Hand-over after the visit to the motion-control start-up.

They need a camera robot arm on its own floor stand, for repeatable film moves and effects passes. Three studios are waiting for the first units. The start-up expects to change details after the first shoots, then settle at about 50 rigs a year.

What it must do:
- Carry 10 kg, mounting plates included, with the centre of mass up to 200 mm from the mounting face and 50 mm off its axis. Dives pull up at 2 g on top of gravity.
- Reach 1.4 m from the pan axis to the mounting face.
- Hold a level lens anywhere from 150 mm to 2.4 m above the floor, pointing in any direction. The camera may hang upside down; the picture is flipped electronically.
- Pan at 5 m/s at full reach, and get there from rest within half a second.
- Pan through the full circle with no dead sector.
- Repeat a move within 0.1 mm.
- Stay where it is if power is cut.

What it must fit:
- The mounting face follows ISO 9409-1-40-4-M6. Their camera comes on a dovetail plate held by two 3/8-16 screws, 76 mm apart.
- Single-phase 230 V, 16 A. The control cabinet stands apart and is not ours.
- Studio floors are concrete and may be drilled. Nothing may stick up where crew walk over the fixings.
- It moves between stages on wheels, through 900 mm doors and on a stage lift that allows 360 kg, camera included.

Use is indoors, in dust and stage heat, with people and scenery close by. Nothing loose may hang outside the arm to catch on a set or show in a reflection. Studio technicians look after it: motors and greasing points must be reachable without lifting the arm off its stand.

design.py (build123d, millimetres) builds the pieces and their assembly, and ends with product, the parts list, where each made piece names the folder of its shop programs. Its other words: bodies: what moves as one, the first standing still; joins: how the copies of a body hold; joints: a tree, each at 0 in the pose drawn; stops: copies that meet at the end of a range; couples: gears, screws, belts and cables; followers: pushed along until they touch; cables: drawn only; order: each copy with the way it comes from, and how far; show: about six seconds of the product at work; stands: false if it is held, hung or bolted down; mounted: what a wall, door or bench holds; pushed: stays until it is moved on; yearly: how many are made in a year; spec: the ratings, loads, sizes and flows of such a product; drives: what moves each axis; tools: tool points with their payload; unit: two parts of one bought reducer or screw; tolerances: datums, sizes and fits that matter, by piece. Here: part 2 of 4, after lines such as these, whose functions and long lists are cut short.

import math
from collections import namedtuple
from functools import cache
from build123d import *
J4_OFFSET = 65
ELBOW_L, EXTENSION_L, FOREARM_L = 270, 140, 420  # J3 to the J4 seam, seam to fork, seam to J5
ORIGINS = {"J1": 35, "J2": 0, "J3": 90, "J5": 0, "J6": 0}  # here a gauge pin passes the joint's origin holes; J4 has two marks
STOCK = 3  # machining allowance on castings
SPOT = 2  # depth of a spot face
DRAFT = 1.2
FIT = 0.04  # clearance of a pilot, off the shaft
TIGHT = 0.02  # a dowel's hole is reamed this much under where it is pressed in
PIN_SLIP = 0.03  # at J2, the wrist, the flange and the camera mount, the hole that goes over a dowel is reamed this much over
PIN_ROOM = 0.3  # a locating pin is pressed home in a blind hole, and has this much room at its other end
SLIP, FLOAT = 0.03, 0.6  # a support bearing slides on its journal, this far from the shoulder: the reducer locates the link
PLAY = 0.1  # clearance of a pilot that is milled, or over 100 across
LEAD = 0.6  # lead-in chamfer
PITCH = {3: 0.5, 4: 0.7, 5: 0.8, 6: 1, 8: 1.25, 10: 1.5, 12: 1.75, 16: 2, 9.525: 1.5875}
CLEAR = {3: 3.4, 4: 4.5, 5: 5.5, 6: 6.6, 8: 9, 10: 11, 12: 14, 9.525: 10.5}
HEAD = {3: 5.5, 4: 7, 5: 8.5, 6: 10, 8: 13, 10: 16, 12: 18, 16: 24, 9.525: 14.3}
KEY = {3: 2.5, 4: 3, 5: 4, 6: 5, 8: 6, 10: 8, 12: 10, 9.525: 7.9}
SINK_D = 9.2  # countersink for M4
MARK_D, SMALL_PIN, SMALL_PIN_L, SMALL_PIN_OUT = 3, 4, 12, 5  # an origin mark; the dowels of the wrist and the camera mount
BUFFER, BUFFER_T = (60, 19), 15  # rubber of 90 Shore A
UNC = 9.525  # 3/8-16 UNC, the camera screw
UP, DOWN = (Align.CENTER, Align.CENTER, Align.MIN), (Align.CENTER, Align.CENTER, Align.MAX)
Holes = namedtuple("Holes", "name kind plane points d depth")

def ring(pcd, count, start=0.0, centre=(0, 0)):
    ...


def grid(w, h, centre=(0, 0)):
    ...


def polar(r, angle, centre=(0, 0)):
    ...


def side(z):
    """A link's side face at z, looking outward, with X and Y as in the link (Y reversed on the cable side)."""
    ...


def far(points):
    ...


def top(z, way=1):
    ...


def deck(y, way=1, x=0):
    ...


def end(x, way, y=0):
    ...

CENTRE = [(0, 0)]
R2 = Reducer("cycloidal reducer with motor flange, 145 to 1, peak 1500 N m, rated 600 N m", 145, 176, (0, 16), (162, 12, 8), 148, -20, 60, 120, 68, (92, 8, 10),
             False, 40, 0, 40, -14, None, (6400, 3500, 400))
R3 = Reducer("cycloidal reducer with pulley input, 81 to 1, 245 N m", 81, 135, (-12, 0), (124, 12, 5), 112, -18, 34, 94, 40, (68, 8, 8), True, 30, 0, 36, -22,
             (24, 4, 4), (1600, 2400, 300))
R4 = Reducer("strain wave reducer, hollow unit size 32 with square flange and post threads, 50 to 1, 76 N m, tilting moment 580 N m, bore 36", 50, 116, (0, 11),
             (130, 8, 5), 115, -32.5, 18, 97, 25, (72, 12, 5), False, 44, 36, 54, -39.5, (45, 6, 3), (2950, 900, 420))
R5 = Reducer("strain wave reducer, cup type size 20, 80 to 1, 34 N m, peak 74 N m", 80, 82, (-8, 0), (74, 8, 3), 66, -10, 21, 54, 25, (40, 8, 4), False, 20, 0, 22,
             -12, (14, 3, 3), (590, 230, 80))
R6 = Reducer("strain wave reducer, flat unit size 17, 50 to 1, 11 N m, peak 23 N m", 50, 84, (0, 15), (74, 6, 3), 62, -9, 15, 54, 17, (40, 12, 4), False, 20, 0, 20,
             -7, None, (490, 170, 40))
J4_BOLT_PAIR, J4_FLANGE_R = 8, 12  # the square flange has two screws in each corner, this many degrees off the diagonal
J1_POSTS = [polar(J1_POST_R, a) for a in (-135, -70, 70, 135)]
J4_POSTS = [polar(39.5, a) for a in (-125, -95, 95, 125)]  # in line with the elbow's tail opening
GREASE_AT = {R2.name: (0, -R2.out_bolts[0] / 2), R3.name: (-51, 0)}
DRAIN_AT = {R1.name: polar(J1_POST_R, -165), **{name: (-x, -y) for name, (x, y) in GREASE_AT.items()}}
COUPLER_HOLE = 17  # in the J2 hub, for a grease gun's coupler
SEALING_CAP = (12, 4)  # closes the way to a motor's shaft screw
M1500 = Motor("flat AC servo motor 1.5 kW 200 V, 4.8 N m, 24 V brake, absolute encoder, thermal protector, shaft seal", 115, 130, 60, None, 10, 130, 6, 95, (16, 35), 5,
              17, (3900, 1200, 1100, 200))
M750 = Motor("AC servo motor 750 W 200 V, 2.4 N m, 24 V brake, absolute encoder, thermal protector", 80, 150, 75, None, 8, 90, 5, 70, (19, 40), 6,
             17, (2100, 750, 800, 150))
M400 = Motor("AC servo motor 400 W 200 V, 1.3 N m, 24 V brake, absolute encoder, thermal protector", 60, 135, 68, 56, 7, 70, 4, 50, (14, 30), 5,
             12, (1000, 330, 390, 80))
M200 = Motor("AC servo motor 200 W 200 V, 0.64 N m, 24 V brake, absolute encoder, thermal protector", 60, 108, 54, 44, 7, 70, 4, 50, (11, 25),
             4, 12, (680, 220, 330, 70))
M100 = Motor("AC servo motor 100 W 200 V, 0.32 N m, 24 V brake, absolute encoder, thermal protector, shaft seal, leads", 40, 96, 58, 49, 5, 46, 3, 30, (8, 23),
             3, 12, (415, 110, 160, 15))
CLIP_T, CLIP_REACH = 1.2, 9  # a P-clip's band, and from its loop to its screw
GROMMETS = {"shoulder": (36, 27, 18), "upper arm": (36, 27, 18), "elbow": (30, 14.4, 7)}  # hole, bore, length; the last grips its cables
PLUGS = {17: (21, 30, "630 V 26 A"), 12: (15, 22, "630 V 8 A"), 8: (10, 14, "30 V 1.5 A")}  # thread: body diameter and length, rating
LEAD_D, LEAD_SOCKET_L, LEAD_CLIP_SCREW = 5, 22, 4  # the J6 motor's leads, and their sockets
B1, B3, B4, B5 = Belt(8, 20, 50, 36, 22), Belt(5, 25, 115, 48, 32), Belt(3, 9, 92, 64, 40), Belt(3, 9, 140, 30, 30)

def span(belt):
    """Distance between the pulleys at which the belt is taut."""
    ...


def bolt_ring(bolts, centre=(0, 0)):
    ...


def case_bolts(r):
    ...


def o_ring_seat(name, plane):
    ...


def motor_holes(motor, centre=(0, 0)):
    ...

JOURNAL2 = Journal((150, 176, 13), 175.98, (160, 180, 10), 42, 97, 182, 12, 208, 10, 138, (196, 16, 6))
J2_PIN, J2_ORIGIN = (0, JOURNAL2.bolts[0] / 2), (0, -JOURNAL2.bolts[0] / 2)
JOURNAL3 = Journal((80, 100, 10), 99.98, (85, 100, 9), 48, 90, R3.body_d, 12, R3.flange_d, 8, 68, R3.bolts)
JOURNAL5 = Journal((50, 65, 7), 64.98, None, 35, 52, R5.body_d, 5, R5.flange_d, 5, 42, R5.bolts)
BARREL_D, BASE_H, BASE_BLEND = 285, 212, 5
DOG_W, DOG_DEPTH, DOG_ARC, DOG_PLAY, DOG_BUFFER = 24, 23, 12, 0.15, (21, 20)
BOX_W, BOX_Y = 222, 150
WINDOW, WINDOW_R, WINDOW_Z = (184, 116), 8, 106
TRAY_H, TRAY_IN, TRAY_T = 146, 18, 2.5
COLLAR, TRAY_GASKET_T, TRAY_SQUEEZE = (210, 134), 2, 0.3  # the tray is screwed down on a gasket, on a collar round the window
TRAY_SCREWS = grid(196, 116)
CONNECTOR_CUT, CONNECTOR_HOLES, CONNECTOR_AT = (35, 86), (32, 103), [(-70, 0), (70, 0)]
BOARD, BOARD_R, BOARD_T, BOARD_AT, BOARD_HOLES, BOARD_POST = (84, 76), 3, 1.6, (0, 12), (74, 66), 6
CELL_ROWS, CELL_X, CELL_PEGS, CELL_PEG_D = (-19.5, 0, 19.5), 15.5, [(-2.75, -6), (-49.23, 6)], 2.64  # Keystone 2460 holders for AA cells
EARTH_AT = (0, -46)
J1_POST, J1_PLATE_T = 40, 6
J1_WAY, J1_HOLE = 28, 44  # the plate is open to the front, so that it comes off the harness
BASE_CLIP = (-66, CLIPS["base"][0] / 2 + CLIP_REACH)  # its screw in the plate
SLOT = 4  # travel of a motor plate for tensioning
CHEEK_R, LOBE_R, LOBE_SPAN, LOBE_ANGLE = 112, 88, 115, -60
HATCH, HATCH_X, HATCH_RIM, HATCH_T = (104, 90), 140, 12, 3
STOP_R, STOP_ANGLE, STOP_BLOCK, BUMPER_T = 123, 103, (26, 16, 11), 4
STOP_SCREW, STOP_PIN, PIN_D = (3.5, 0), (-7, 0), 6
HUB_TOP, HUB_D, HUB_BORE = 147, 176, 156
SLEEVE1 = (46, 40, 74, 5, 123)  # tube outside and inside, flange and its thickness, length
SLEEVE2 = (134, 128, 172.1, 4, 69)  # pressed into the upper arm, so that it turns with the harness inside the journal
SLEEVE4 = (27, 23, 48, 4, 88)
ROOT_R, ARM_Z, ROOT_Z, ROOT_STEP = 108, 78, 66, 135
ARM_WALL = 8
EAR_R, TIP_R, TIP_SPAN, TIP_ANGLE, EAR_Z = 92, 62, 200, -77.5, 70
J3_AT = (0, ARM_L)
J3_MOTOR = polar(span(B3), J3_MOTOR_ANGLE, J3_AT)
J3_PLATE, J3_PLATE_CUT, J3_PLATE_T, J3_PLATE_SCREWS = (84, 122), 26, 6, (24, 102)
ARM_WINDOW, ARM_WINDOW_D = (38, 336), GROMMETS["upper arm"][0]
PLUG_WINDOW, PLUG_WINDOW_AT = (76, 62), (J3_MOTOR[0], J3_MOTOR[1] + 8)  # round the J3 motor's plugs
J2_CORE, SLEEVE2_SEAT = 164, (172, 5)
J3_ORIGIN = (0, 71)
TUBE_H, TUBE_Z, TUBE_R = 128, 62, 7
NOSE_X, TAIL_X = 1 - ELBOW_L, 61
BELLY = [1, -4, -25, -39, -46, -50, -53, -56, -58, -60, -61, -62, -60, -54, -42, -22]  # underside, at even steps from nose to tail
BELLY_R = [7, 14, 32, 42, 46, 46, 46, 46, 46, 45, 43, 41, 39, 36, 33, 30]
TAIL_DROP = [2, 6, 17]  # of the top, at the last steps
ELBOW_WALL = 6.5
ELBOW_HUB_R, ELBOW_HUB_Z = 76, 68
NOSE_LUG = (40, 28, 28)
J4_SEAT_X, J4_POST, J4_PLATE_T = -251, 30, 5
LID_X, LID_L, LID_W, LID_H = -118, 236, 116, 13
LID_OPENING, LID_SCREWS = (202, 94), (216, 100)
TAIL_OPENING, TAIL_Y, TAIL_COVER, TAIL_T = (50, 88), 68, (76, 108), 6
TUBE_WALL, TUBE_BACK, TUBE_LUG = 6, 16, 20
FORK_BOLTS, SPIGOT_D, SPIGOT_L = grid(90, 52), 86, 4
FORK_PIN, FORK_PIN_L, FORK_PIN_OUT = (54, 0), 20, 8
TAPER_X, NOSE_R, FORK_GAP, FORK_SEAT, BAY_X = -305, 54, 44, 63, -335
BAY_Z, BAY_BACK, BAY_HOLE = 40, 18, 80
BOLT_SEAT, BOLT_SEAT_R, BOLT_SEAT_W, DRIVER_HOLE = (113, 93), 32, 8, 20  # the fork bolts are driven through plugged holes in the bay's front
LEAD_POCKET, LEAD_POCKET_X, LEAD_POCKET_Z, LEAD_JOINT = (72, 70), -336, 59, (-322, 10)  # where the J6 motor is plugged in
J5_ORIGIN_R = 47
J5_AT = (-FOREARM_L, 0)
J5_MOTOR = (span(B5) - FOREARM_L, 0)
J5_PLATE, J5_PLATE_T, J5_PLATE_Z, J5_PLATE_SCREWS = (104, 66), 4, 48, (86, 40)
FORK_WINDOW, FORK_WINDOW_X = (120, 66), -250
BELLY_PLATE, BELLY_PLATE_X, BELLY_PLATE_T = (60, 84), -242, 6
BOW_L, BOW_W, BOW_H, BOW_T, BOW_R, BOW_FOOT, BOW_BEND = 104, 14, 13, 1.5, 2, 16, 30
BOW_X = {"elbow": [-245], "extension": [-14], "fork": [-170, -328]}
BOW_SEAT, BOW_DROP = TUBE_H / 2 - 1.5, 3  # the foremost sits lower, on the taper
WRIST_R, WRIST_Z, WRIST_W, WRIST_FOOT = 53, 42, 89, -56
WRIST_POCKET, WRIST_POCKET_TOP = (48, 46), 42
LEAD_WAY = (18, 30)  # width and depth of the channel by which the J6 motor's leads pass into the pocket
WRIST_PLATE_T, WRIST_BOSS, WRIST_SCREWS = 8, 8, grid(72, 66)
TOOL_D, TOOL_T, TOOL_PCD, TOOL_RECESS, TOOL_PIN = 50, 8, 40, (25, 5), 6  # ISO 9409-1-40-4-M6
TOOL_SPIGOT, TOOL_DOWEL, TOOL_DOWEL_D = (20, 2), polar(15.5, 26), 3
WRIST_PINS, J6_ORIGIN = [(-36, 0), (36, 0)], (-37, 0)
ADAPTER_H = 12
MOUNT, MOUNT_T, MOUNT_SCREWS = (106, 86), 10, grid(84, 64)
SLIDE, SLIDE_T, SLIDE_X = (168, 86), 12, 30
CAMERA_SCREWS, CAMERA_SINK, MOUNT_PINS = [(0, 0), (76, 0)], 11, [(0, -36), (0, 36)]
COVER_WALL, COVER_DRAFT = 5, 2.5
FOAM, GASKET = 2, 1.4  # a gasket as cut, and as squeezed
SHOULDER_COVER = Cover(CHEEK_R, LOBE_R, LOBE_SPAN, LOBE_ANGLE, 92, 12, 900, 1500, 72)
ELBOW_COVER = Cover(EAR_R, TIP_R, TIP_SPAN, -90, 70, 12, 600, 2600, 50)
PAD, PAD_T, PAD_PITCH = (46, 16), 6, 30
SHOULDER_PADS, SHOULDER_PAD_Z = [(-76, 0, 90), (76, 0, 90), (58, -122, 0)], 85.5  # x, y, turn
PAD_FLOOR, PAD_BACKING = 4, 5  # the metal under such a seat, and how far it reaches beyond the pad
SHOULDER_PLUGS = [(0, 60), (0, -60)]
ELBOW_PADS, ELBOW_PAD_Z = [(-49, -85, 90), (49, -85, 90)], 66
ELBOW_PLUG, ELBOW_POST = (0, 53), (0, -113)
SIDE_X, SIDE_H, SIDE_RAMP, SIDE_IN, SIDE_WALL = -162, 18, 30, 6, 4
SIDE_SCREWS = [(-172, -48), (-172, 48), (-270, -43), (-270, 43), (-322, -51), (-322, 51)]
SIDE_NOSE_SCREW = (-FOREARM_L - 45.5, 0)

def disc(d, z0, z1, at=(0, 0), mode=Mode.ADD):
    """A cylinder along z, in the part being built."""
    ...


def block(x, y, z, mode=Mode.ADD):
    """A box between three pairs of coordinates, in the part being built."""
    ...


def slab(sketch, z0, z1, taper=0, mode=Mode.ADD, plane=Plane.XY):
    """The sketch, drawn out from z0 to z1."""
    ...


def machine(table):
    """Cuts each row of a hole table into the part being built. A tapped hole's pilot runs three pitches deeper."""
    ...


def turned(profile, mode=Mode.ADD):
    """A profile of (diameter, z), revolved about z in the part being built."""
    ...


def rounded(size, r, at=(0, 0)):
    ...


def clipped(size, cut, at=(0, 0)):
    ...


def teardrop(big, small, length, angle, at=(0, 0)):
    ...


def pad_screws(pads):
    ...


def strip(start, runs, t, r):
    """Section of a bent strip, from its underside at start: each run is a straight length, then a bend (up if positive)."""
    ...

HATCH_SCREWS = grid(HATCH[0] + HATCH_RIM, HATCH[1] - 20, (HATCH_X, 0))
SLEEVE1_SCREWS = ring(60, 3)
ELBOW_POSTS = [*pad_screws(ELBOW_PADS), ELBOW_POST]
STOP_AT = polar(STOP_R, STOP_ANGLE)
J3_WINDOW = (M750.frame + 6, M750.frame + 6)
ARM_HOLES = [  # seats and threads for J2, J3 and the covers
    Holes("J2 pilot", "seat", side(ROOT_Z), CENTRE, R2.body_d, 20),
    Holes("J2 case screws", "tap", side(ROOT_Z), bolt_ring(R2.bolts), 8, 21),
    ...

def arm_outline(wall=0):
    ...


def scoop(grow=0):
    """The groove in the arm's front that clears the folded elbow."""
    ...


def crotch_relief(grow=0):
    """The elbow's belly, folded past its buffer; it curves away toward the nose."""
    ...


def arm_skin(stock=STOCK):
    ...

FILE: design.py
@cache
def arm_casting(stock=STOCK):
    with BuildPart() as room:
        slab(arm_outline(ARM_WALL + 1), -EAR_Z + 1, EAR_Z - 1)
        fillet(room.edges().group_by(Axis.Z)[0] + room.edges().group_by(Axis.Z)[-1], 5)
        for way, ring_z in ((1, ROOT_Z - 18), (-1, SLEEVE2_SEAT[1] + 4 - JOURNAL2.face)):
            disc(2 * (ROOT_STEP + ARM_WALL), way * (ROOT_Z - ARM_WALL), way * ARM_Z, mode=Mode.SUBTRACT)
            disc(2 * (ROOT_R - ARM_WALL), ring_z, way * ARM_Z, mode=Mode.SUBTRACT)
        disc(30, ROOT_Z - 18, ARM_Z, STOP_AT, mode=Mode.SUBTRACT)
        add([scoop(5), crotch_relief(ARM_WALL - 2)], mode=Mode.SUBTRACT)
    with BuildPart() as arm:
        add(arm_skin(stock))
        add(room.part, mode=Mode.SUBTRACT)
        disc(R2.body_d - 2 * STOCK, 0, ARM_Z, mode=Mode.SUBTRACT)
        disc(J2_CORE, -ARM_Z, 0, mode=Mode.SUBTRACT)
        disc(R3.body_d - 2 * STOCK, -100, 100, J3_AT, mode=Mode.SUBTRACT)
        slab(rounded(J3_WINDOW, 18, J3_MOTOR), 50, 100, mode=Mode.SUBTRACT)
        disc(ARM_WINDOW_D, -100, -50, ARM_WINDOW, mode=Mode.SUBTRACT)
        slab(rounded(PLUG_WINDOW, 20, PLUG_WINDOW_AT), -100, -50, mode=Mode.SUBTRACT)
    return arm.part


def make_upper_arm():
    with BuildPart() as arm:
        add(arm_casting(0))
        machine(ARM_HOLES)
    return arm.part


# ---------------------------------------------------------------- Elbow
ELBOW_TOP = J4_OFFSET + TUBE_H / 2
LID_SEAT = ELBOW_TOP + 1
J3_FACE, J4_CORE = JOURNAL3.seat - R3.out_z, R4.body_d - 3 * STOCK
TAIL_SCREWS = grid(TAIL_COVER[0] - 13, TAIL_COVER[1] - 36)
BOW_SCREWS = [(0, way * (BOW_L - 14) / 2) for way in (1, -1)]
ELBOW_HOLES = [  # seats and threads for J3, J4 and the lids
    Holes("room for the J3 case", "bore", side(ELBOW_HUB_Z), CENTRE, R3.body_d + 4, ELBOW_HUB_Z - J3_FACE - 4),
    Holes("J3 output pilot", "seat", side(J3_FACE + 4), CENTRE, R3.out_d, 4),
    Holes("J3 output bolts", "tap", side(J3_FACE), bolt_ring(R3.out_bolts), 8, 20),
    Holes("J3 bearing seat", "seat", side(-ELBOW_HUB_Z), CENTRE, JOURNAL3.housing, ELBOW_HUB_Z - JOURNAL3.face),
    Holes("J3 origin hole", "ream", side(ELBOW_HUB_Z), [J3_ORIGIN], SMALL_PIN, 7),
    Holes("J4 pilot", "seat", end(J4_SEAT_X, -1, J4_OFFSET), CENTRE, R4.body_d, 1 - R4.back),
    Holes("J4 case screws", "tap", end(J4_SEAT_X, -1, J4_OFFSET), case_bolts(R4), R4.bolts[2], 11),
    Holes("origin mark", "drill", deck(ELBOW_TOP), [(NOSE_X + MARK_D, 0)], MARK_D, 1.5),
    Holes("lid screws", "tap", deck(LID_SEAT), grid(*LID_SCREWS, (LID_X, 0)), 4, 11),
    Holes("bow screws", "tap", deck(J4_OFFSET + BOW_SEAT), [(BOW_X["elbow"][0], y) for _, y in BOW_SCREWS], 4, 8),
    Holes("tail cover screws", "tap", end(TAIL_X, 1, TAIL_Y), TAIL_SCREWS, 4, 12),
]


def j4_pocket(stock=0):
    """The room in the nose for the J4 reducer's square flange."""
    return rounded((R4.flange_d + 1 - 2 * stock,) * 2, J4_FLANGE_R - 2)


def tube_section(x, y0, y1, z, r_low, r_high):
    """Section of a forearm casting across X, with draft from its parting at Z = 0."""
    lean = z * math.tan(math.radians(DRAFT))
    with BuildSketch() as section:
        Polygon((y0, 0), (y0 + lean, -z), (y1 - lean, -z), (y1, 0), (y1 - lean, z), (y0 + lean, z), align=None)
        fillet(section.vertices().group_by(Axis.X)[1], r_low)
        fillet([v for v in section.vertices() if abs(v.X - y1 + lean) < 0.01 and abs(abs(v.Y) - z) < 0.01], r_high)
    return end(x, 1).location * section.sketch


def elbow_loft(wall):
    step = (TAIL_X - NOSE_X) / (len(BELLY) - 1)
    drops = [0] * (len(BELLY) - len(TAIL_DROP)) + TAIL_DROP
    slopes = [(BELLY[min(k + 1, len(BELLY) - 1)] - BELLY[max(k - 1, 0)]) / (2 * step) for k in range(len(BELLY))]
    rows = [(NOSE_X + k * step, y + wall * math.hypot(1, slope), ELBOW_TOP - drop - 1.5 * wall, r)
            for k, (y, drop, r, slope) in enumerate(zip(BELLY, drops, BELLY_R, slopes))]
    return Solid.make_loft([tube_section(x, y0, y1, TUBE_Z - wall, max(r - wall, 4), TUBE_R - wall / 2).wire() for x, y0, y1, r in rows])


def bow_seat(x):
    return BOW_SEAT - (BOW_DROP if x < TAPER_X else 0)


def bow_flats(xs, y=0):
    for x in xs:
        block((x - BOW_W / 2 - 1, x + BOW_W / 2 + 1), (y + bow_seat(x), y + TUBE_H), (-TUBE_H, TUBE_H), mode=Mode.SUBTRACT)


@cache
def elbow_skin(stock=STOCK):
    with BuildPart() as elbow:
        add(elbow_loft(0))
        if stock:
            for face, way in zip(elbow.faces().filter_by(Plane.YZ).sort_by(Axis.X), (-1, 1)):
                extrude(face, amount=stock, dir=(way, 0, 0))
        for way in (1, -1):
            with Locations(side(way * 1e-9)):
                Cone(ELBOW_HUB_R + 1.5, ELBOW_HUB_R, ELBOW_HUB_Z + stock, align=UP)
        block((TAIL_X + stock, 2 * TAIL_X), (TAIL_Y - TAIL_COVER[0] / 2 - 2, ELBOW_TOP), (-TUBE_H, TUBE_H), mode=Mode.SUBTRACT)
        slab(rounded((LID_L, LID_W), 14, (LID_X, 0)), ELBOW_TOP - 5, LID_SEAT + stock, plane=deck(0))
        slab(rounded(NOSE_LUG[::2], 6, (NOSE_X + 1 + NOSE_LUG[0] / 2, 0)), 1 - NOSE_LUG[1], 6, plane=deck(0))
    return elbow.part


@cache
def elbow_casting(stock=STOCK):
    with BuildPart() as room:
        add(elbow_loft(ELBOW_WALL))
        block((J4_SEAT_X + 15, TAIL_X - 10), (-TUBE_H, 2 * TUBE_H), (-TUBE_H, TUBE_H), mode=Mode.INTERSECT)
        disc(R3.body_d + 16, J3_FACE - 17, TUBE_H, mode=Mode.SUBTRACT)
        disc(JOURNAL3.bearing[1] + 16, -TUBE_H, 5 - JOURNAL3.face, mode=Mode.SUBTRACT)
    with BuildPart() as elbow:
        add(elbow_skin(stock))
        add(room.part, mode=Mode.SUBTRACT)
        slab(rounded(LID_OPENING, 14, (LID_X, 0)), ELBOW_TOP - 16, LID_SEAT + stock, mode=Mode.SUBTRACT, plane=deck(0))
        slab(rounded(TAIL_OPENING, 10), -14, stock, mode=Mode.SUBTRACT, plane=end(TAIL_X, 1, TAIL_Y))
        slab(j4_pocket(STOCK), STOCK, J4_SEAT_X - NOSE_X + stock, mode=Mode.SUBTRACT, plane=end(J4_SEAT_X, -1, J4_OFFSET))
        with Locations(end(NOSE_X, -1, J4_OFFSET)):
            Cylinder(J4_CORE / 2, 40, align=DOWN, mode=Mode.SUBTRACT)
        disc(R3.body_d - 2, J3_FACE + 4 + STOCK, TUBE_H, mode=Mode.SUBTRACT)
        disc(R3.out_d - 2 * STOCK, J3_FACE + STOCK, TUBE_H, mode=Mode.SUBTRACT)
        disc(JOURNAL3.bearing[1] - 6, -TUBE_H, 0, mode=Mode.SUBTRACT)
    return elbow.part


def make_elbow():
    with BuildPart() as elbow:
        add(elbow_casting(0))
        slab(j4_pocket(), 0, J4_SEAT_X - NOSE_X, mode=Mode.SUBTRACT, plane=end(J4_SEAT_X, -1, J4_OFFSET))
        bow_flats(BOW_X["elbow"], J4_OFFSET)
        machine(ELBOW_HOLES)
    return elbow.part


# ---------------------------------------------------------------- Forearm
J4_FACE = J4_SEAT_X + ELBOW_L - R4.out_z
SLEEVE4_SCREWS = ring(39, 3)
LUG_FACE = TUBE_LUG - EXTENSION_L
EXTENSION_HOLES = [  # seats and holes for J4 and the fork
    Holes("J4 output pilot", "seat", end(0, 1), CENTRE, R4.out_d, -J4_FACE),
    Holes("sleeve bore", "bore", end(J4_FACE, 1), CENTRE, SLEEVE4[0] + 0.2, TUBE_BACK + J4_FACE + 1),
    Holes("J4 output screws", "drill", end(J4_FACE, 1), bolt_ring(R4.out_bolts), CLEAR[R4.out_bolts[2]], TUBE_BACK + J4_FACE + 1),
    Holes("fork pilot", "seat", end(-EXTENSION_L, -1), CENTRE, SPIGOT_D, TUBE_LUG + 1),
    Holes("fork bolts", "tap", end(-EXTENSION_L, -1), FORK_BOLTS, 8, TUBE_LUG + 3),
    Holes("fork pin", "ream", end(-EXTENSION_L, -1), [FORK_PIN], PIN_D - TIGHT, FORK_PIN_L - FORK_PIN_OUT),
    Holes("spot faces of the J4 screws", "flat", end(-TUBE_BACK, -1), bolt_ring(R4.out_bolts), 13, SPOT),
    Holes("sleeve spot face", "flat", end(-TUBE_BACK, -1), CENTRE, SLEEVE4[2] + 2, SPOT),
    Holes("sleeve screws", "tap", end(J4_FACE, 1), far(SLEEVE4_SCREWS), 3, TUBE_BACK + J4_FACE + 1.5),
    Holes("bow screws", "tap", deck(BOW_SEAT), [(BOW_X["extension"][0], y) for _, y in BOW_SCREWS], 4, 8),
    Holes("origin mark", "drill", deck(TUBE_H / 2), [(-MARK_D, 0)], MARK_D, 1.5),
]


@cache
def extension_skin(stock=STOCK):
    with BuildPart() as tube:
        extrude(tube_section(stock, -TUBE_H / 2, TUBE_H / 2, TUBE_Z, TUBE_R, TUBE_R), amount=EXTENSION_L + 2 * stock, dir=(-1, 0, 0))
    return tube.part


@cache
def extension_casting(stock=STOCK):
    with BuildPart() as room:
        slab(rounded((TUBE_H - 2 * TUBE_WALL - 2, 2 * (TUBE_Z - TUBE_WALL)), 6), LUG_FACE, -TUBE_BACK, plane=end(0, 1))
        fillet(room.edges().group_by(Axis.X)[0] + room.edges().group_by(Axis.X)[-1], 3)
    with BuildPart() as tube:
        add(extension_skin(stock))
        add(room.part, mode=Mode.SUBTRACT)
        with Locations(end(stock, 1)):
            Cylinder(SLEEVE4[0] / 2 - STOCK, 30, align=DOWN, mode=Mode.SUBTRACT)
        with Locations(end(-EXTENSION_L - stock, -1)):
            Cylinder(SPIGOT_D / 2 - STOCK, 30, align=DOWN, mode=Mode.SUBTRACT)
    return tube.part


def make_extension():
    with BuildPart() as tube:
        add(extension_casting(0))
        bow_flats(BOW_X["extension"])
        machine(EXTENSION_HOLES)
    return tube.part


J5_WINDOW = (M200.frame + 8, M200.frame + 4)
J5_POCKET = (J5_PLATE[0] + 8, J5_PLATE[1] + 4)
BELLY_SCREWS = grid(BELLY_PLATE[0] - 16, BELLY_PLATE[1] - 24)
BOLT_FACE = end(SPOT - EXTENSION_L - BAY_BACK, 1)
LEAD_PLUGS = [(M100.plug, 1), (8, -1)]  # thread, and the side on which it lies
LEAD_CLIPS = [(LEAD_JOINT[0] - 8, way * (LEAD_JOINT[1] + PLUGS[d][0] / 2 + CLIP_REACH)) for d, way in LEAD_PLUGS]
FORK_HOLES = [  # seats and threads for J5 and the covers
    Holes("cable way", "bore", end(SPIGOT_L - EXTENSION_L, 1), CENTRE, BAY_HOLE, SPIGOT_L + BAY_BACK),
    Holes("fork bolts", "drill", end(-EXTENSION_L, 1), FORK_BOLTS, CLEAR[8], BAY_BACK),
    Holes("fork pin", "ream", end(-EXTENSION_L, 1), [FORK_PIN], PIN_D, FORK_PIN_OUT + PIN_ROOM),
    Holes("J5 origin hole", "ream", side(FORK_SEAT), [polar(J5_ORIGIN_R, ORIGINS["J5"], J5_AT)], SMALL_PIN, FORK_SEAT - FORK_GAP + 1),
    Holes("motor plate screws", "tap", side(J5_PLATE_Z), grid(*J5_PLATE_SCREWS, J5_MOTOR), 4, J5_PLATE_Z - BAY_Z + 2),
    *[Holes("bow screws", "tap", deck(bow_seat(x), 1, x), BOW_SCREWS, 4, 8) for x in BOW_X["fork"]],
    Holes("clip screws", "tap", side(-LEAD_POCKET_Z), far(LEAD_CLIPS), LEAD_CLIP_SCREW, 10),
    Holes("belly plate screws", "tap", deck(-BOW_SEAT, -1, BELLY_PLATE_X), BELLY_SCREWS, 4, 8),
    *[row for way in (1, -1) for row in (
        Holes("room for the J5 flange", "bore", side(way * FORK_SEAT), [J5_AT], R5.flange_d + 1, FORK_SEAT - JOURNAL5.seat),
        Holes("J5 pilot", "seat", side(way * JOURNAL5.seat), [J5_AT], R5.body_d, JOURNAL5.seat - FORK_GAP + 1),
        Holes("J5 flange screws", "tap", side(way * JOURNAL5.seat), bolt_ring(R5.bolts, J5_AT), 3, JOURNAL5.seat - FORK_GAP + 1.5),
        Holes("cover screws", "tap", side(way * FORK_SEAT), [*SIDE_SCREWS, SIDE_NOSE_SCREW], 3, 9))],
]


def fork_outline(inset=0, back=-EXTENSION_L):
    """The fork from the side: parallel, then tapering to the round nose."""
    r, y = NOSE_R - inset, TUBE_H / 2 - inset
    reach = math.hypot(TAPER_X + FOREARM_L, y)
    touch = polar(r, math.degrees(math.atan2(y, TAPER_X + FOREARM_L) + math.acos(r / reach)), J5_AT)
    with BuildSketch() as outline:
        with BuildLine():
            Polyline((touch[0], -touch[1]), (TAPER_X, -y), (back, -y), (back, y), (TAPER_X, y), touch)
            ThreePointArc(touch, (-FOREARM_L - r, 0), (touch[0], -touch[1]))
        make_face()
        fillet(outline.vertices().filter_by_position(Axis.X, TAPER_X - 1, TAPER_X + 1), 300)
    return outline.sketch


def side_outline(inset=0):
    with BuildSketch() as outline:
        add(fork_outline(SIDE_IN - 2 + inset, SIDE_X - inset))
        fillet(outline.vertices().group_by(Axis.X)[-1], 8 - inset / 2)
    return outline.sketch


@cache
def fork_skin(stock=STOCK):
    with BuildPart() as fork:
        slab(fork_outline(back=20 - EXTENSION_L), 0, TUBE_Z, DRAFT)
        fillet(fork.edges().group_by(Axis.Z)[-1].filter_by(lambda e: e.center().X < -EXTENSION_L), TUBE_R)
        block((stock - EXTENSION_L, 0), (-TUBE_H, TUBE_H), (0, TUBE_H), mode=Mode.SUBTRACT)
        slab(side_outline(), FORK_SEAT + stock, TUBE_Z - 6, -DRAFT)
        mirror(about=Plane.XY)
        with Locations(end(-EXTENSION_L, 1)):
            Cylinder((SPIGOT_D - PLAY) / 2 + stock, SPIGOT_L + stock, align=UP)
    return fork.part


@cache
def fork_casting(stock=STOCK):
    back, front, inner = -EXTENSION_L - BAY_BACK, BAY_X + TUBE_WALL + 1, TUBE_H / 2 - TUBE_WALL - 2
    with BuildPart() as fork:
        add(fork_skin(stock))
        slab(rounded((200, 2 * FORK_GAP), 5, (BAY_X - 100, 0)), -TUBE_H, TUBE_H, mode=Mode.SUBTRACT, plane=deck(0))
        with BuildPart(mode=Mode.SUBTRACT) as bay:
            block((front, back), (-inner, inner), (-BAY_Z, BAY_Z))
            fillet(bay.edges(), 5)
        slab(rounded(J5_WINDOW, 8, J5_MOTOR), 0, TUBE_H, mode=Mode.SUBTRACT)
        slab(rounded(FORK_WINDOW, 10, (FORK_WINDOW_X, 0)), -TUBE_H, 0, mode=Mode.SUBTRACT)
        disc(R5.body_d - 2 * STOCK, -TUBE_H, TUBE_H, J5_AT, mode=Mode.SUBTRACT)
        with Locations(end(20 - EXTENSION_L, 1)):
            Cylinder(BAY_HOLE / 2 - STOCK, 20 + BAY_BACK + 1, align=DOWN, mode=Mode.SUBTRACT)
        machine([Holes("driver holes", "flat", end(BAY_X, -1), FORK_BOLTS, DRIVER_HOLE, 2 * TUBE_WALL)])
    return fork.part

def make_fork():
    with BuildPart() as fork:
        add(fork_casting(0))
        chamfer(fork.edges().filter_by(GeomType.CIRCLE).group_by(Axis.X)[-1].sort_by(SortBy.RADIUS)[-1], LEAD)
        slab(rounded(J5_POCKET, 9, J5_MOTOR), J5_PLATE_Z, TUBE_H, mode=Mode.SUBTRACT)
        slab(rounded(LEAD_POCKET, 9, (LEAD_POCKET_X, 0)), -TUBE_H, -LEAD_POCKET_Z, mode=Mode.SUBTRACT)
        slab(rounded(BOLT_SEAT, BOLT_SEAT_R), -BOLT_SEAT_W, 0, mode=Mode.SUBTRACT, plane=BOLT_FACE)
        bow_flats(BOW_X["fork"])
        block((BELLY_PLATE_X - BELLY_PLATE[0] / 2 - 1, BELLY_PLATE_X + BELLY_PLATE[0] / 2 + 1), (-TUBE_H, -BOW_SEAT), (-TUBE_H, TUBE_H), mode=Mode.SUBTRACT)
        machine(FORK_HOLES)
    return fork.part


# ---------------------------------------------------------------- Wrist
J5_FACE = JOURNAL5.seat - R5.out_z
J5_SEAT = WRIST_POCKET[1] / 2  # the heads of the J5 output screws bear here
WRIST_FRONT = end(-WRIST_W / 2, -1, -46)
WRIST_HOLES = [  # seats and holes for J5 and J6
    Holes("room for the J5 case", "bore", side(WRIST_Z), CENTRE, R5.body_d + 2, WRIST_Z - J5_FACE - 3),
    Holes("J5 output pilot", "seat", side(J5_FACE + 3), CENTRE, R5.out_d, 3),
    Holes("J5 output screws", "drill", side(J5_FACE), bolt_ring(R5.out_bolts), CLEAR[4], 9),
    Holes("J5 origin hole", "ream", side(WRIST_Z), [(0, J5_ORIGIN_R)], SMALL_PIN, 7),
    Holes("clip thread", "tap", side(WRIST_Z), [(34, -47)], 4, 4),
    Holes("J5 bearing seat", "seat", side(-WRIST_Z), CENTRE, JOURNAL5.housing, WRIST_Z - JOURNAL5.face),
    Holes("way to the J5 screws", "bore", side(-JOURNAL5.face), CENTRE, JOURNAL5.bearing[1] - 5, JOURNAL5.face - WRIST_POCKET[1] / 2 + 2),
    Holes("seat of the J5 screws", "bore", top(-WRIST_POCKET[1] / 2, -1), CENTRE, R5.out_bolts[0] + 10, J5_SEAT + WRIST_POCKET[1] / 2),
    Holes("way for the J6 leads", "bore", deck(WRIST_FOOT, -1), [(0, -WRIST_POCKET[1] / 2)], *LEAD_WAY),
    Holes("wrist plate screws", "tap", deck(WRIST_FOOT, -1), WRIST_SCREWS, 5, 11),
    Holes("wrist plate pins", "ream", deck(WRIST_FOOT, -1), WRIST_PINS, SMALL_PIN - TIGHT, SMALL_PIN_L - SMALL_PIN_OUT),
    Holes("clip threads", "tap", WRIST_FRONT, [(0, -18), (0, 18)], 4, 7),
    Holes("origin mark", "drill", WRIST_FRONT, [(-4, 0)], MARK_D, 1.5),
]


def wrist_outline():
    with BuildSketch() as outline:
        Circle(WRIST_R)
        Rectangle(WRIST_W, -WRIST_FOOT, align=(Align.CENTER, Align.MAX))
        fillet(outline.vertices().filter_by_position(Axis.Y, WRIST_FOOT + 1, -1), 10)  # round for the end mill
    return outline.sketch


def make_wrist():
    with BuildPart() as wrist:
        slab(wrist_outline(), -WRIST_Z, WRIST_Z)
        slab(rounded(WRIST_POCKET, 9.5), WRIST_FOOT, WRIST_POCKET_TOP, mode=Mode.SUBTRACT, plane=deck(0))
        machine(WRIST_HOLES)
    return wrist.part


WRIST_PLATE_H = WRIST_PLATE_T + WRIST_BOSS
WRIST_PLATE_HOLES = [  # seats and threads for J6
    Holes("J6 pilot", "seat", top(WRIST_PLATE_H), CENTRE, R6.body_d, 1 - R6.back),
    Holes("J6 case screws", "tap", top(WRIST_PLATE_H), bolt_ring(R6.bolts), 3, 8),
    Holes("motor pilot", "bore", top(WRIST_PLATE_H - 1 + R6.back), CENTRE, M100.pilot, 7),
    Holes("motor screws", "tap", top(WRIST_PLATE_H - 1 + R6.back), motor_holes(M100), 3, 7.5),
    Holes("wrist screws", "drill", top(WRIST_PLATE_T), WRIST_SCREWS, CLEAR[5], WRIST_PLATE_T),
    Holes("wrist pins", "ream", top(0, -1), WRIST_PINS, SMALL_PIN + PIN_SLIP, SMALL_PIN_OUT + PIN_ROOM),
    o_ring_seat("J6", top(0, -1)),
]


def wrist_plate_outline():
    return rounded((WRIST_W, 2 * WRIST_Z + 1), 2)


def make_wrist_plate():
    with BuildPart() as plate:
        slab(wrist_plate_outline(), 0, WRIST_PLATE_T)
        disc(R6.flange_d - 1, WRIST_PLATE_T, WRIST_PLATE_H)
        machine(WRIST_PLATE_HOLES)
    return plate.part


# ---------------------------------------------------------------- Covers
def crown(across, along, height, at, angle):
    """All that lies under a gently domed face with these two radii."""
    x, y = 220, 140
    net = [[(i * x, j * y, height - (2 * i * i - 1) * x * x / (2 * along) - (2 * j * j - 1) * y * y / (2 * across)) for j in (-1, 0, 1)] for i in (-1, 0, 1)]
    return Solid.extrude(Pos(*at) * Rot(0, 0, angle) * Face.make_bezier_surface(net), (0, 0, -height - 20))


def cover_body(cover, wall, low):
    """A teardrop cover's outside, or with a wall the room in it."""
    flare = -low * math.tan(math.radians(COVER_DRAFT)) - wall
    with BuildPart() as body:
        slab(teardrop(cover.big + flare, cover.small + flare, cover.span, cover.angle), low, cover.height + 1, COVER_DRAFT)
        add(crown(cover.across - wall, cover.along - wall, cover.height - wall, polar(0.4 * cover.span, cover.angle), cover.angle), mode=Mode.INTERSECT)
        fillet(body.faces().sort_by(Axis.Z)[-1].edges(), cover.edge - wall)
    return body.part


@cache
def cover_casting(cover, bosses, stock=STOCK):
    with BuildPart() as room:
        add(cover_body(cover, COVER_WALL, GASKET - stock))
        low = cover.boss - min(stock, 1.5)
        with Locations(*[(*p, low) for p in bosses]):
            Cone(7, 8.5, cover.height - cover.boss, align=UP, mode=Mode.SUBTRACT)
        for x, y, turn in cover.backed:
            slab(Pos(x, y) * Rot(0, 0, turn) * pad_outline(PAD_BACKING), cover.height, SHOULDER_PAD_Z - PAD_FLOOR, COVER_DRAFT, Mode.SUBTRACT)
    with BuildPart() as shell:
        add(cover_body(cover, 0, GASKET - stock))
        add(room.part, mode=Mode.SUBTRACT)
    return shell.part


def pad_seats(pads, z):
    for x, y, turn in pads:
        slab(Pos(x, y) * Rot(0, 0, turn) * pad_outline(1), z, z + 10, mode=Mode.SUBTRACT)


def pad_outline(grow=0):
    with BuildSketch() as outline:
        SlotOverall(PAD[0] + 2 * grow, PAD[1] + 2 * grow)
    return outline.sketch


def cover_holes(cover, pad_z, through, tapped, recessed):
    return [
        Holes("post screws", "drill", top(pad_z), through, CLEAR[4], pad_z - cover.boss + 1),
        Holes("screw recesses", "flat", top(cover.height), recessed, 11, cover.height - pad_z + 3),
        Holes("pad and blanking screws", "tap", top(pad_z), tapped, 4, pad_z - cover.boss + 2),
    ]


def shoulder_cover_data(hand):
    """Pads, bosses and holes of the cover on the drive side (1) or the cable side (-1)."""
    pads = [(hand * x, y, turn) for x, y, turn in SHOULDER_PADS]
    screws = pad_screws(pads)
    cover = SHOULDER_COVER._replace(angle=-90 + hand * (90 + LOBE_ANGLE), backed=tuple(pads))
    return cover, pads, tuple(screws + SHOULDER_PLUGS), cover_holes(cover, SHOULDER_PAD_Z, screws[0:4:2] + screws[4:],
            screws[1:4:2] + SHOULDER_PLUGS, SHOULDER_PLUGS)


ELBOW_COVER_BOSSES = (*ELBOW_POSTS, ELBOW_PLUG)
ELBOW_COVER_HOLES = cover_holes(ELBOW_COVER, ELBOW_PAD_Z, ELBOW_POSTS, [ELBOW_PLUG], [ELBOW_POST, ELBOW_PLUG])


def make_shoulder_cover_left():
    cover, pads, bosses, holes = shoulder_cover_data(1)
    with BuildPart() as shell:
        add(cover_casting(cover, bosses, 0))
        pad_seats(pads, SHOULDER_PAD_Z)
        machine(holes)
    return shell.part


def make_shoulder_cover_right():
    with BuildPart() as shell:
        add(mirror(make_shoulder_cover_left(), about=Plane.YZ, mode=Mode.PRIVATE))
    return shell.part


def make_elbow_cover():
    with BuildPart() as shell:
        add(cover_casting(ELBOW_COVER, ELBOW_COVER_BOSSES, 0))
        pad_seats(ELBOW_PADS, ELBOW_PAD_Z)
        machine(ELBOW_COVER_HOLES)
    return shell.part


SIDE_HEAD_Z = 7
SIDE_COVER_HOLES = [
    Holes("screw recesses", "flat", top(SIDE_H), SIDE_SCREWS[:2], 7, SIDE_H - SIDE_HEAD_Z),
    Holes("face screw recesses", "flat", top(SIDE_H), SIDE_SCREWS[2:4], 10, SIDE_H - SIDE_HEAD_Z - 6),
    Holes("edge screw notches", "flat", top(SIDE_H), [(x, math.copysign(abs(y) + 3, y)) for x, y in SIDE_SCREWS[4:]] + [(SIDE_NOSE_SCREW[0] - 2, 0)],
          13, SIDE_H - SIDE_HEAD_Z),
    Holes("screw holes", "drill", top(0, -1), [*SIDE_SCREWS, SIDE_NOSE_SCREW], CLEAR[3], SIDE_H - 3),
]


def side_body(wall, low):
    height, ramp = SIDE_H - wall, SIDE_X - SIDE_RAMP - wall
    with BuildPart() as body:
        slab(side_outline(wall + low * math.tan(math.radians(COVER_DRAFT))), low, height, COVER_DRAFT)
        fillet(body.edges().group_by(Axis.Z)[-1], 6 - wall)
        slab(Face(Wire.make_polygon([(ramp, height), (SIDE_X + 1, SIDE_HEAD_Z + 1 - wall), (SIDE_X + 1, SIDE_H + 1), (ramp, SIDE_H + 1)])), -TUBE_H, TUBE_H,
             mode=Mode.SUBTRACT, plane=Plane.XZ)
    return body.part


@cache
def side_cover_casting(stock=STOCK):
    with BuildPart() as room:
        add(side_body(SIDE_WALL, -stock))
        for x, y in [*SIDE_SCREWS, SIDE_NOSE_SCREW]:  # bosses, run into the wall
            slab(Pos(x, y) * Rot(0, 0, math.copysign(90, y) if y else 180) * rounded((30, 18), 8, (6, 0)), SIDE_H, -stock, COVER_DRAFT, Mode.SUBTRACT)
    with BuildPart() as shell:
        add(side_body(0, -stock))
        add(room.part, mode=Mode.SUBTRACT)
    return shell.part


def make_forearm_cover():
    with BuildPart() as shell:
        add(side_cover_casting(0))
        machine(SIDE_COVER_HOLES)
    return shell.part


LID_HEAD_Z = 4
LID_HOLES = [
    Holes("screw notches", "flat", top(LID_H), grid(LID_SCREWS[0] + 7, LID_SCREWS[1] + 7), 19, LID_H - LID_HEAD_Z),
    Holes("screw holes", "drill", top(0, -1), grid(*LID_SCREWS), CLEAR[4], LID_HEAD_Z + 1),
]


def lid_body(wall, low):
    flare = -2 * low * math.tan(math.radians(COVER_DRAFT)) - 3.5 * wall
    with BuildPart() as body:
        slab(rounded((LID_L + flare, LID_W + flare), 14 + 1.5 * wall), low, LID_H + 1, COVER_DRAFT)
        add(crown(330 - wall, 3600 - wall, LID_H - wall, (0, 0), 0), mode=Mode.INTERSECT)
        fillet(body.faces().sort_by(Axis.Z)[-1].edges(), 3.5 - wall / 2)
    return body.part


@cache
def lid_casting(stock=STOCK):
    with BuildPart() as lid:
        add(lid_body(0, -stock))
        add(lid_body(SIDE_WALL, -stock), mode=Mode.SUBTRACT)
    return lid.part


def make_elbow_lid():
    with BuildPart() as lid:
        add(lid_casting(0))
        machine(LID_HOLES)
    return lid.part


def gasket(cover):
    with BuildPart() as foam:
        slab(teardrop(cover.big - 0.3, cover.small - 0.3, cover.span, -90), 0, FOAM)
        slab(teardrop(cover.big - COVER_WALL, cover.small - COVER_WALL, cover.span, -90), 0, FOAM, mode=Mode.SUBTRACT)
    return foam.part


def tray_gasket_flat():
    return pierced(rounded(COLLAR, 4) - rounded(WINDOW, WINDOW_R), TRAY_SCREWS, CLEAR[4])


def make_tray_gasket():
    return plate(tray_gasket_flat(), TRAY_GASKET_T)


def make_shoulder_gasket():
    return gasket(SHOULDER_COVER)


def make_elbow_gasket():
    return gasket(ELBOW_COVER)


# ---------------------------------------------------------------- Turned pieces
# Hub, journals and sleeves lie under the covers
# A profile is (outside, inside), each a list of (diameter, z) from the low end up.
def bush(profile, holes):
    with BuildPart() as part:
        turned(profile[0] + profile[1][::-1])
        machine(holes)
    return part.part


def journal_rounds(j):
    """Bearing seat, seal land and pilot: diameter, from, to, and the chamfer in the root."""
    tip = j.face - j.seat
    shoulder, pilot = tip + j.bearing[2] + FLOAT, j.pilot - (PLAY if j.pilot > 100 else FIT)
    return [(j.bearing[0] - SLIP, tip, shoulder, 0), (j.seal[0] if j.seal else j.bearing[0] + 4, shoulder, -j.pilot_l, 0.5), (pilot, -j.pilot_l, 0, 0.5)]


def journal_profile(j, stock=0):
    outside, tip = [], j.face - j.seat
    for d, start, stop, root in journal_rounds(j):
        outside += [(d - 2 * LEAD, start), (d + 2 * stock, start + LEAD + stock), (d + 2 * stock, stop - root)]
        outside += [(d + 2 * (stock + root), stop)] if root else []
    outside += [(j.flange_d, 0), (j.flange_d, j.flange_t - LEAD), (j.flange_d - 2 * LEAD, j.flange_t)]
    return outside, [(j.bore + 2, tip), (j.bore, tip + 1), (j.bore, j.flange_t - 2), (j.bore + 4, j.flange_t)]


def journal_holes(j):
    return [Holes("flange screws", "drill", top(j.flange_t), bolt_ring(j.bolts), CLEAR[j.bolts[2]], j.flange_t)]


HUB_POSTS = pad_screws(SHOULDER_PADS[:2])[::2]
J2_FLANGE_HOLES = journal_holes(JOURNAL2) + [Holes("dowel", "ream", top(JOURNAL2.flange_t), [J2_PIN], PIN_D + PIN_SLIP, JOURNAL2.flange_t + 1)]
J2_JOURNAL_HOLES = J2_FLANGE_HOLES + [Holes("cover posts", "tap", top(JOURNAL2.flange_t), far(HUB_POSTS), 4, 11)]
HUB_H, HUB_FACE = HUB_TOP - JOURNAL2.seat, ROOT_Z + R2.out_z - JOURNAL2.seat
HUB_PROFILE = (
    [(JOURNAL2.pilot - PLAY - 2 * LEAD, -5), (JOURNAL2.pilot - PLAY, LEAD - 5), (JOURNAL2.pilot - PLAY, 0), (JOURNAL2.flange_d, 0),
     (JOURNAL2.flange_d, JOURNAL2.flange_t - LEAD), (JOURNAL2.flange_d - 2 * LEAD, JOURNAL2.flange_t), (HUB_D, JOURNAL2.flange_t),
     (HUB_D, HUB_H - 2), (HUB_D - 4, HUB_H)],
    [(HUB_BORE + 2, -5), (HUB_BORE, -4), (HUB_BORE, HUB_FACE - 4), (R2.out_d + 2 * LEAD, HUB_FACE - 4), (R2.out_d, HUB_FACE - 4 + LEAD), (R2.out_d, HUB_FACE),
     (50, HUB_FACE), (50, HUB_H - 1), (52, HUB_H)])
HUB_HOLES = J2_FLANGE_HOLES + [Holes("output bolts", "drill", top(HUB_H), bolt_ring(R2.out_bolts), CLEAR[10], HUB_H - HUB_FACE),
                               Holes("ways to nipple and drain", "drill", top(HUB_H), [GREASE_AT[R2.name], DRAIN_AT[R2.name]], COUPLER_HOLE,
                                     HUB_H - HUB_FACE),
                               Holes("origin hole", "ream", top(JOURNAL2.flange_t), [J2_ORIGIN], PIN_D, JOURNAL2.flange_t + 1),
                               Holes("cover posts", "tap", top(HUB_H), HUB_POSTS, 4, 10)]


def make_j2_hub():
    return bush(HUB_PROFILE, HUB_HOLES)


def make_j2_journal():
    return bush(journal_profile(JOURNAL2), J2_JOURNAL_HOLES)


def make_j3_journal():
    return bush(journal_profile(JOURNAL3), journal_holes(JOURNAL3))


def make_j5_journal():
    return bush(journal_profile(JOURNAL5), journal_holes(JOURNAL5))


def sleeve_profile(sleeve):
    d, bore, flange, t, length = sleeve
    return [(d - 1, -length), (d, 0.5 - length), (d, 0), (flange, 0), (flange, t - 0.5), (flange - 1, t)], [(bore + 1, -length), (bore, 0.5 - length),
            (bore, t - 2), (bore + 4, t)]


SLEEVE1_HOLES = [Holes("screws", "drill", top(SLEEVE1[3]), SLEEVE1_SCREWS, CLEAR[4], SLEEVE1[3])]
SLEEVE4_HOLES = [Holes("screws", "drill", top(SLEEVE4[3]), SLEEVE4_SCREWS, CLEAR[3], SLEEVE4[3])]


def make_j1_sleeve():
    return bush(sleeve_profile(SLEEVE1), SLEEVE1_HOLES)


def make_j2_sleeve():
    return bush(sleeve_profile(SLEEVE2), [])


def make_j4_sleeve():
    return bush(sleeve_profile(SLEEVE4), SLEEVE4_HOLES)


TOOL_BOLTS, TOOL_PIN_AT = ring(TOOL_PCD, 4, 45), [(TOOL_PCD / 2, 0)]
TOOL_SCREWS = [p for k, p in enumerate(bolt_ring(R6.out_bolts)) if k in (2, 3, 5, 6, 8, 9)]  # in pairs between the standard holes
TOOL_SINK = 4.4
TOOL_PROFILE = (
    [(TOOL_D - FIT - 1, 0), (TOOL_D - FIT, 0.5), (TOOL_D - FIT, TOOL_T), (TOOL_SPIGOT[0] - FIT, TOOL_T), (TOOL_SPIGOT[0] - FIT, TOOL_T + TOOL_SPIGOT[1] - 0.4),
     (TOOL_SPIGOT[0] - FIT - 0.8, TOOL_T + TOOL_SPIGOT[1])],
    [(TOOL_RECESS[0] + 1, 0), (TOOL_RECESS[0], 0.5), (TOOL_RECESS[0], TOOL_RECESS[1]), (SEALING_CAP[0], TOOL_RECESS[1]),
     (SEALING_CAP[0], TOOL_T + TOOL_SPIGOT[1])])
TOOL_HOLES = [
    Holes("tool threads", "tap", top(0, -1), TOOL_BOLTS, 6, TOOL_T + 2),
    Holes("pin hole", "ream", top(0, -1), TOOL_PIN_AT, TOOL_PIN, TOOL_T + 1),
    Holes("output dowel", "ream", top(0, -1), far([TOOL_DOWEL]), TOOL_DOWEL_D + PIN_SLIP, TOOL_T + 1),
    Holes("output screws", "drill", top(0, -1), far(TOOL_SCREWS), CLEAR[4], TOOL_T),
    Holes("output screw counterbores", "flat", top(0, -1), far(TOOL_SCREWS), 7.6, TOOL_SINK),
]
SPIGOT = TOOL_RECESS[0] - 0.06  # e8 in the H7 recess of ISO 9409-1, so that spigot and pin go in together
ADAPTER_PROFILE = (
    [(SPIGOT - 1, -ADAPTER_H - 4), (SPIGOT, -ADAPTER_H - 3.5), (SPIGOT, -ADAPTER_H), (TOOL_D + 2, -ADAPTER_H), (TOOL_D + 2, 0), (SPIGOT, 0),
     (SPIGOT, 3.5), (SPIGOT - 1, 4)],
    [(16, -ADAPTER_H - 4), (16, 4)])
ADAPTER_HOLES = [Holes("flange bolts", "drill", top(0), TOOL_BOLTS, CLEAR[6], ADAPTER_H),
                 Holes("pin hole", "ream", top(0), TOOL_PIN_AT, TOOL_PIN - TIGHT, ADAPTER_H + 1)]


def make_tool_flange():
    return bush(TOOL_PROFILE, TOOL_HOLES)


def make_camera_adapter():
    return bush(ADAPTER_PROFILE, ADAPTER_HOLES)


# ---------------------------------------------------------------- Milled and cut plates
MOUNT_SINK, SLIDE_SINK, STOP_SINK = 6.4, 6.4, 6.2
MOUNT_HOLES = [
    Holes("adapter pilot", "seat", top(0, -1), CENTRE, TOOL_RECESS[0], MOUNT_T + 0.5),
    Holes("flange bolts", "drill", top(0, -1), TOOL_BOLTS, CLEAR[6], MOUNT_T),
    Holes("flange bolt counterbores", "flat", top(0, -1), TOOL_BOLTS, 11, MOUNT_SINK),
    Holes("pin hole", "ream", top(0, -1), TOOL_PIN_AT, TOOL_PIN, MOUNT_T + 1),
    Holes("camera plate screws", "tap", top(0, -1), MOUNT_SCREWS, 6, MOUNT_T + 2),
    Holes("camera plate pins", "ream", top(0, -1), MOUNT_PINS, SMALL_PIN - TIGHT, SMALL_PIN_L - SMALL_PIN_OUT),
    Holes("J6 origin hole", "ream", top(0, -1), far([polar(-J6_ORIGIN[0], 180 - ORIGINS["J6"])]), SMALL_PIN, MOUNT_T + 1),
]
SLIDE_HOLES = [
    Holes("mount screws", "drill", top(0, -1), MOUNT_SCREWS, CLEAR[6], SLIDE_T),
    Holes("mount screw counterbores", "flat", top(0, -1), MOUNT_SCREWS, 11, SLIDE_SINK),
    Holes("mount pins", "ream", top(SLIDE_T), MOUNT_PINS, SMALL_PIN + PIN_SLIP, SMALL_PIN_OUT + PIN_ROOM),
    Holes("3/8-16 camera screws", "tap", top(0, -1), CAMERA_SCREWS, UNC, SLIDE_T + 3.5),
]
STOP_HOLES = [
    Holes("screw hole", "drill", top(STOP_BLOCK[2]), [STOP_SCREW], CLEAR[6], STOP_BLOCK[2]),
    Holes("counterbore", "flat", top(STOP_BLOCK[2]), [STOP_SCREW], 11, STOP_SINK),
    Holes("pin hole", "ream", top(STOP_BLOCK[2]), [STOP_PIN], PIN_D, STOP_BLOCK[2] + 1),
]


def plate(outline, t, holes=()):
    with BuildPart() as part:
        slab(outline, 0, t)
        machine(holes)
    return part.part


def mount_outline():
    return rounded(MOUNT, 3)


def slide_outline():
    return rounded(SLIDE, 3, (SLIDE_X, 0))


def stop_outline():
    return rounded(STOP_BLOCK[:2], 1.5)


def make_mount_plate():
    return plate(mount_outline(), MOUNT_T, MOUNT_HOLES)


def make_camera_plate():
    return plate(slide_outline(), SLIDE_T, SLIDE_HOLES)


def make_stop_block():
    return plate(stop_outline(), STOP_BLOCK[2], STOP_HOLES)


def bumper_outline():
    return rounded((STOP_BLOCK[1] - 3, STOP_BLOCK[2] - 1), 1)


def make_bumper():
    return plate(bumper_outline(), BUMPER_T)


def buffer_outline():
    return rounded(BUFFER, 2)


def make_buffer():
    return plate(buffer_outline(), BUFFER_T)


def dog_buffer_outline():
    return rounded(DOG_BUFFER, 5)


def make_dog_buffer():
    return plate(dog_buffer_outline(), BUFFER_T)


def motor_flat(outline, motor, at, slots, slot_screw, slot_turn=0, cable_hole=0, way=0):
    """A motor plate as the laser cuts it: the motor's pilot, tensioning slots and a way for the cables."""
    with BuildSketch() as flat:
        add(outline)
        with Locations(at):
            Circle(motor.pilot / 2 + 0.25, mode=Mode.SUBTRACT)
        with Locations(*slots):
            SlotCenterToCenter(SLOT, CLEAR[slot_screw], slot_turn, mode=Mode.SUBTRACT)
        if cable_hole:
            Circle(cable_hole / 2, mode=Mode.SUBTRACT)
        if way:
            Rectangle(BARREL_D, way, align=(Align.MAX, Align.CENTER), mode=Mode.SUBTRACT)
            fillet(flat.vertices().filter_by_position(Axis.Y, -way / 2 - 1, way / 2 + 1).filter_by_position(Axis.X, -BARREL_D, 0), 5)
    return flat.sketch


def symmetric(half, r):
    with BuildSketch() as outline:
        Polygon(*[(x, -y) for x, y in half], *half[::-1], align=None)
        fillet(outline.vertices(), r)
    return outline.sketch


def motor_threads(motor, t, at=(0, 0)):
    return [Holes("motor screws", "tap", top(t), motor_holes(motor, at), motor.screw, t + 2 * PITCH[motor.screw])]


J1_MOTOR, J4_MOTOR = (span(B1), 0), (span(B4), 0)
J1_PLATE_EDGE = [(-76, 72), (44, 92), (80, 58), (139, 58)]
J4_PLATE_EDGE = [(-32, 39), (-14, 46), (8, 46), (36, 32), (91, 32)]
MOTOR_PLATES = {
    "J1": lambda: (motor_flat(symmetric(J1_PLATE_EDGE, 8), M1500, J1_MOTOR, J1_POSTS, 6, cable_hole=J1_HOLE, way=J1_WAY), J1_PLATE_T,
                   motor_threads(M1500, J1_PLATE_T, J1_MOTOR) + [Holes("clip screw", "tap", top(J1_PLATE_T), [BASE_CLIP], 5, J1_PLATE_T + 2)]),
    "J3": lambda: (motor_flat(clipped(J3_PLATE, J3_PLATE_CUT), M750, (0, 0), grid(*J3_PLATE_SCREWS), 5, 90), J3_PLATE_T, motor_threads(M750, J3_PLATE_T)),
    "J4": lambda: (motor_flat(symmetric(J4_PLATE_EDGE, 6), M400, J4_MOTOR, J4_POSTS, 4, cable_hole=GROMMETS["elbow"][0]), J4_PLATE_T,
                   motor_threads(M400, J4_PLATE_T, J4_MOTOR)),
    "J5": lambda: (motor_flat(rounded(J5_PLATE, 8), M200, (0, 0), grid(*J5_PLATE_SCREWS), 4), J5_PLATE_T, motor_threads(M200, J5_PLATE_T)),
}


def make_j1_motor_plate():
    return plate(*MOTOR_PLATES["J1"]())


def make_j3_motor_plate():
    return plate(*MOTOR_PLATES["J3"]())


def make_j4_motor_plate():
    return plate(*MOTOR_PLATES["J4"]())


def make_j5_motor_plate():
    return plate(*MOTOR_PLATES["J5"]())


def pierced(outline, points, d):
    with BuildSketch() as flat:
        add(outline)
        with Locations(*points):
            Circle(d / 2, mode=Mode.SUBTRACT)
    return flat.sketch


def countersunk(points, t):
    """Holes for ISO 10642 M4 screws."""
    return [Holes("screws", "drill", top(t), points, CLEAR[4], t), Holes("countersinks", "sink", top(t), points, SINK_D, (SINK_D - CLEAR[4]) / 2)]


PAD_HOLES, HATCH_HOLES = countersunk(pad_screws([(0, 0, 0)]), PAD_T), countersunk(HATCH_SCREWS, HATCH_T)


def hatch_flat():
    return rounded((HATCH[0] + 2 * HATCH_RIM, HATCH[1] + 2 * HATCH_RIM), 10, (HATCH_X, 0))


def tail_flat():
    return pierced(rounded(TAIL_COVER, 5), TAIL_SCREWS, CLEAR[4])


def belly_flat():
    return pierced(rounded(BELLY_PLATE, 5), BELLY_SCREWS, CLEAR[4])


def make_shoulder_hatch():
    return plate(hatch_flat(), HATCH_T, HATCH_HOLES)


def make_tail_cover():
    return plate(tail_flat(), TAIL_T)


def make_belly_plate():
    return plate(belly_flat(), BELLY_PLATE_T)


def make_clamp_pad():
    return plate(pad_outline(), PAD_T, PAD_HOLES)


SIN_B, COS_B = math.sin(math.radians(BOW_BEND)), math.cos(math.radians(BOW_BEND))
BOW_SLOPE = (BOW_H - BOW_T - (2 * BOW_R + BOW_T) * (1 - COS_B)) / SIN_B
BOW_RUNS = [(BOW_L / 2 - BOW_FOOT - BOW_SLOPE * COS_B - (2 * BOW_R + BOW_T) * SIN_B, -BOW_BEND), (BOW_SLOPE, BOW_BEND), (BOW_FOOT, 0)]


def make_cable_bow():
    with BuildPart() as bow:
        slab(strip((0, BOW_H - BOW_T), BOW_RUNS, BOW_T, BOW_R), -BOW_W / 2, BOW_W / 2, plane=Plane.XZ)
        machine([Holes("screws", "drill", top(BOW_T), [(y, x) for x, y in BOW_SCREWS], CLEAR[4], BOW_T)])
    return bow.part


TRAY_FLAT, TRAY_LEG, TRAY_TOP = (BOX_W - 4 * TRAY_T, TRAY_H - 4 * TRAY_T), TRAY_IN - TRAY_T - 1, TRAY_IN + TRAY_T
CONNECTOR_SCREWS = [p for at in CONNECTOR_AT for p in grid(*CONNECTOR_HOLES, at)]
BOARD_SCREWS, CLINCH_D, CLINCH_NUT = grid(*BOARD_HOLES, BOARD_AT), 4.2, (5.4, 0.9, 7.9, 2)
TRAY_HOLES = [
    Holes("clinch nuts", "drill", top(TRAY_TOP), CONNECTOR_SCREWS, CLINCH_NUT[0], TRAY_T),
    Holes("earth stud", "drill", top(TRAY_TOP), [EARTH_AT], 4, TRAY_T),
    Holes("clinch standoffs", "drill", top(TRAY_TOP), BOARD_SCREWS, CLINCH_D, TRAY_T),
    Holes("tray screws", "drill", top(TRAY_TOP), TRAY_SCREWS, CLEAR[4], TRAY_T),
]


def make_connector_tray():
    with BuildPart() as tray:
        for plane, (across, along) in ((Plane.XZ, TRAY_FLAT), (Plane.YZ, TRAY_FLAT[::-1])):
            slab(strip((0, TRAY_IN), [(across / 2, -90), (TRAY_LEG, 0)], TRAY_T, TRAY_T), -along / 2, along / 2, plane=plane)
        for at in CONNECTOR_AT:
            slab(rounded(CONNECTOR_CUT, 2, at), TRAY_IN, TRAY_TOP, mode=Mode.SUBTRACT)
        machine(TRAY_HOLES)
    return tray.part


def make_battery_board():
    pegs = [(CELL_X + x, row + y) for row in CELL_ROWS for x, y in CELL_PEGS]
    return plate(pierced(pierced(rounded(BOARD, BOARD_R), grid(*BOARD_HOLES), 3.2), pegs, CELL_PEG_D), BOARD_T)

# ---------------------------------------------------------------- Bought: fasteners
@cache
def make_screw(standard, d, length):
    tip = 0.12 * d
    shank = [(0, -length), (d - 2 * tip, -length), (d, tip - length)]
    head, height = {
        "ISO10642": ([(d, -0.62 * d), (2.24 * d, 0)], 0),
        "ISO7380": ([(d, 0), (1.9 * d, 0), (1.9 * d, 0.1 * d), (1.5 * d, 0.36 * d), (0.8 * d, 0.55 * d)], 0.55 * d),
        "ISO4026": ([(d, 0)], 0),
    }.get(standard, ([(d, 0), (HEAD[d], 0), (HEAD[d], 0.9 * d), (HEAD[d] - 0.2 * d, d)], d))
    with BuildPart() as screw:
        turned([*shank, *head, (0, height)])
        with BuildSketch(Plane.XY.offset(height)):
            RegularPolygon((KEY[d] if height == d else 0.55 * d) / 2, 6, major_radius=False)
        extrude(amount=-0.45 * d, mode=Mode.SUBTRACT)
    return screw.part


def make_dowel(d, length):
    with BuildPart() as pin:
        disc(d, 0, length)
        chamfer(pin.edges().filter_by(GeomType.CIRCLE), 0.1 * d)
    return pin.part


def make_diamond_pin(d, length, head):
    """A dowel whose head bears only along y."""
    with BuildPart() as pin:
        add(make_dowel(d, length))
        for way in (1, -1):
            with BuildSketch(Plane.XY.offset(length - head)):
                Polygon(*[(way * x * d, y * d) for x, y in ((0.1, -0.55), (0.6, -0.55), (0.6, 0.55), (0.1, 0.55), (0.4, 0))][::way], align=None)
            extrude(amount=head, dir=(0, 0, 1), mode=Mode.SUBTRACT)
    return pin.part


def make_o_ring(bore, cord):
    with BuildPart() as seal:
        Torus((bore + cord) / 2, cord / 2)
    return seal.part
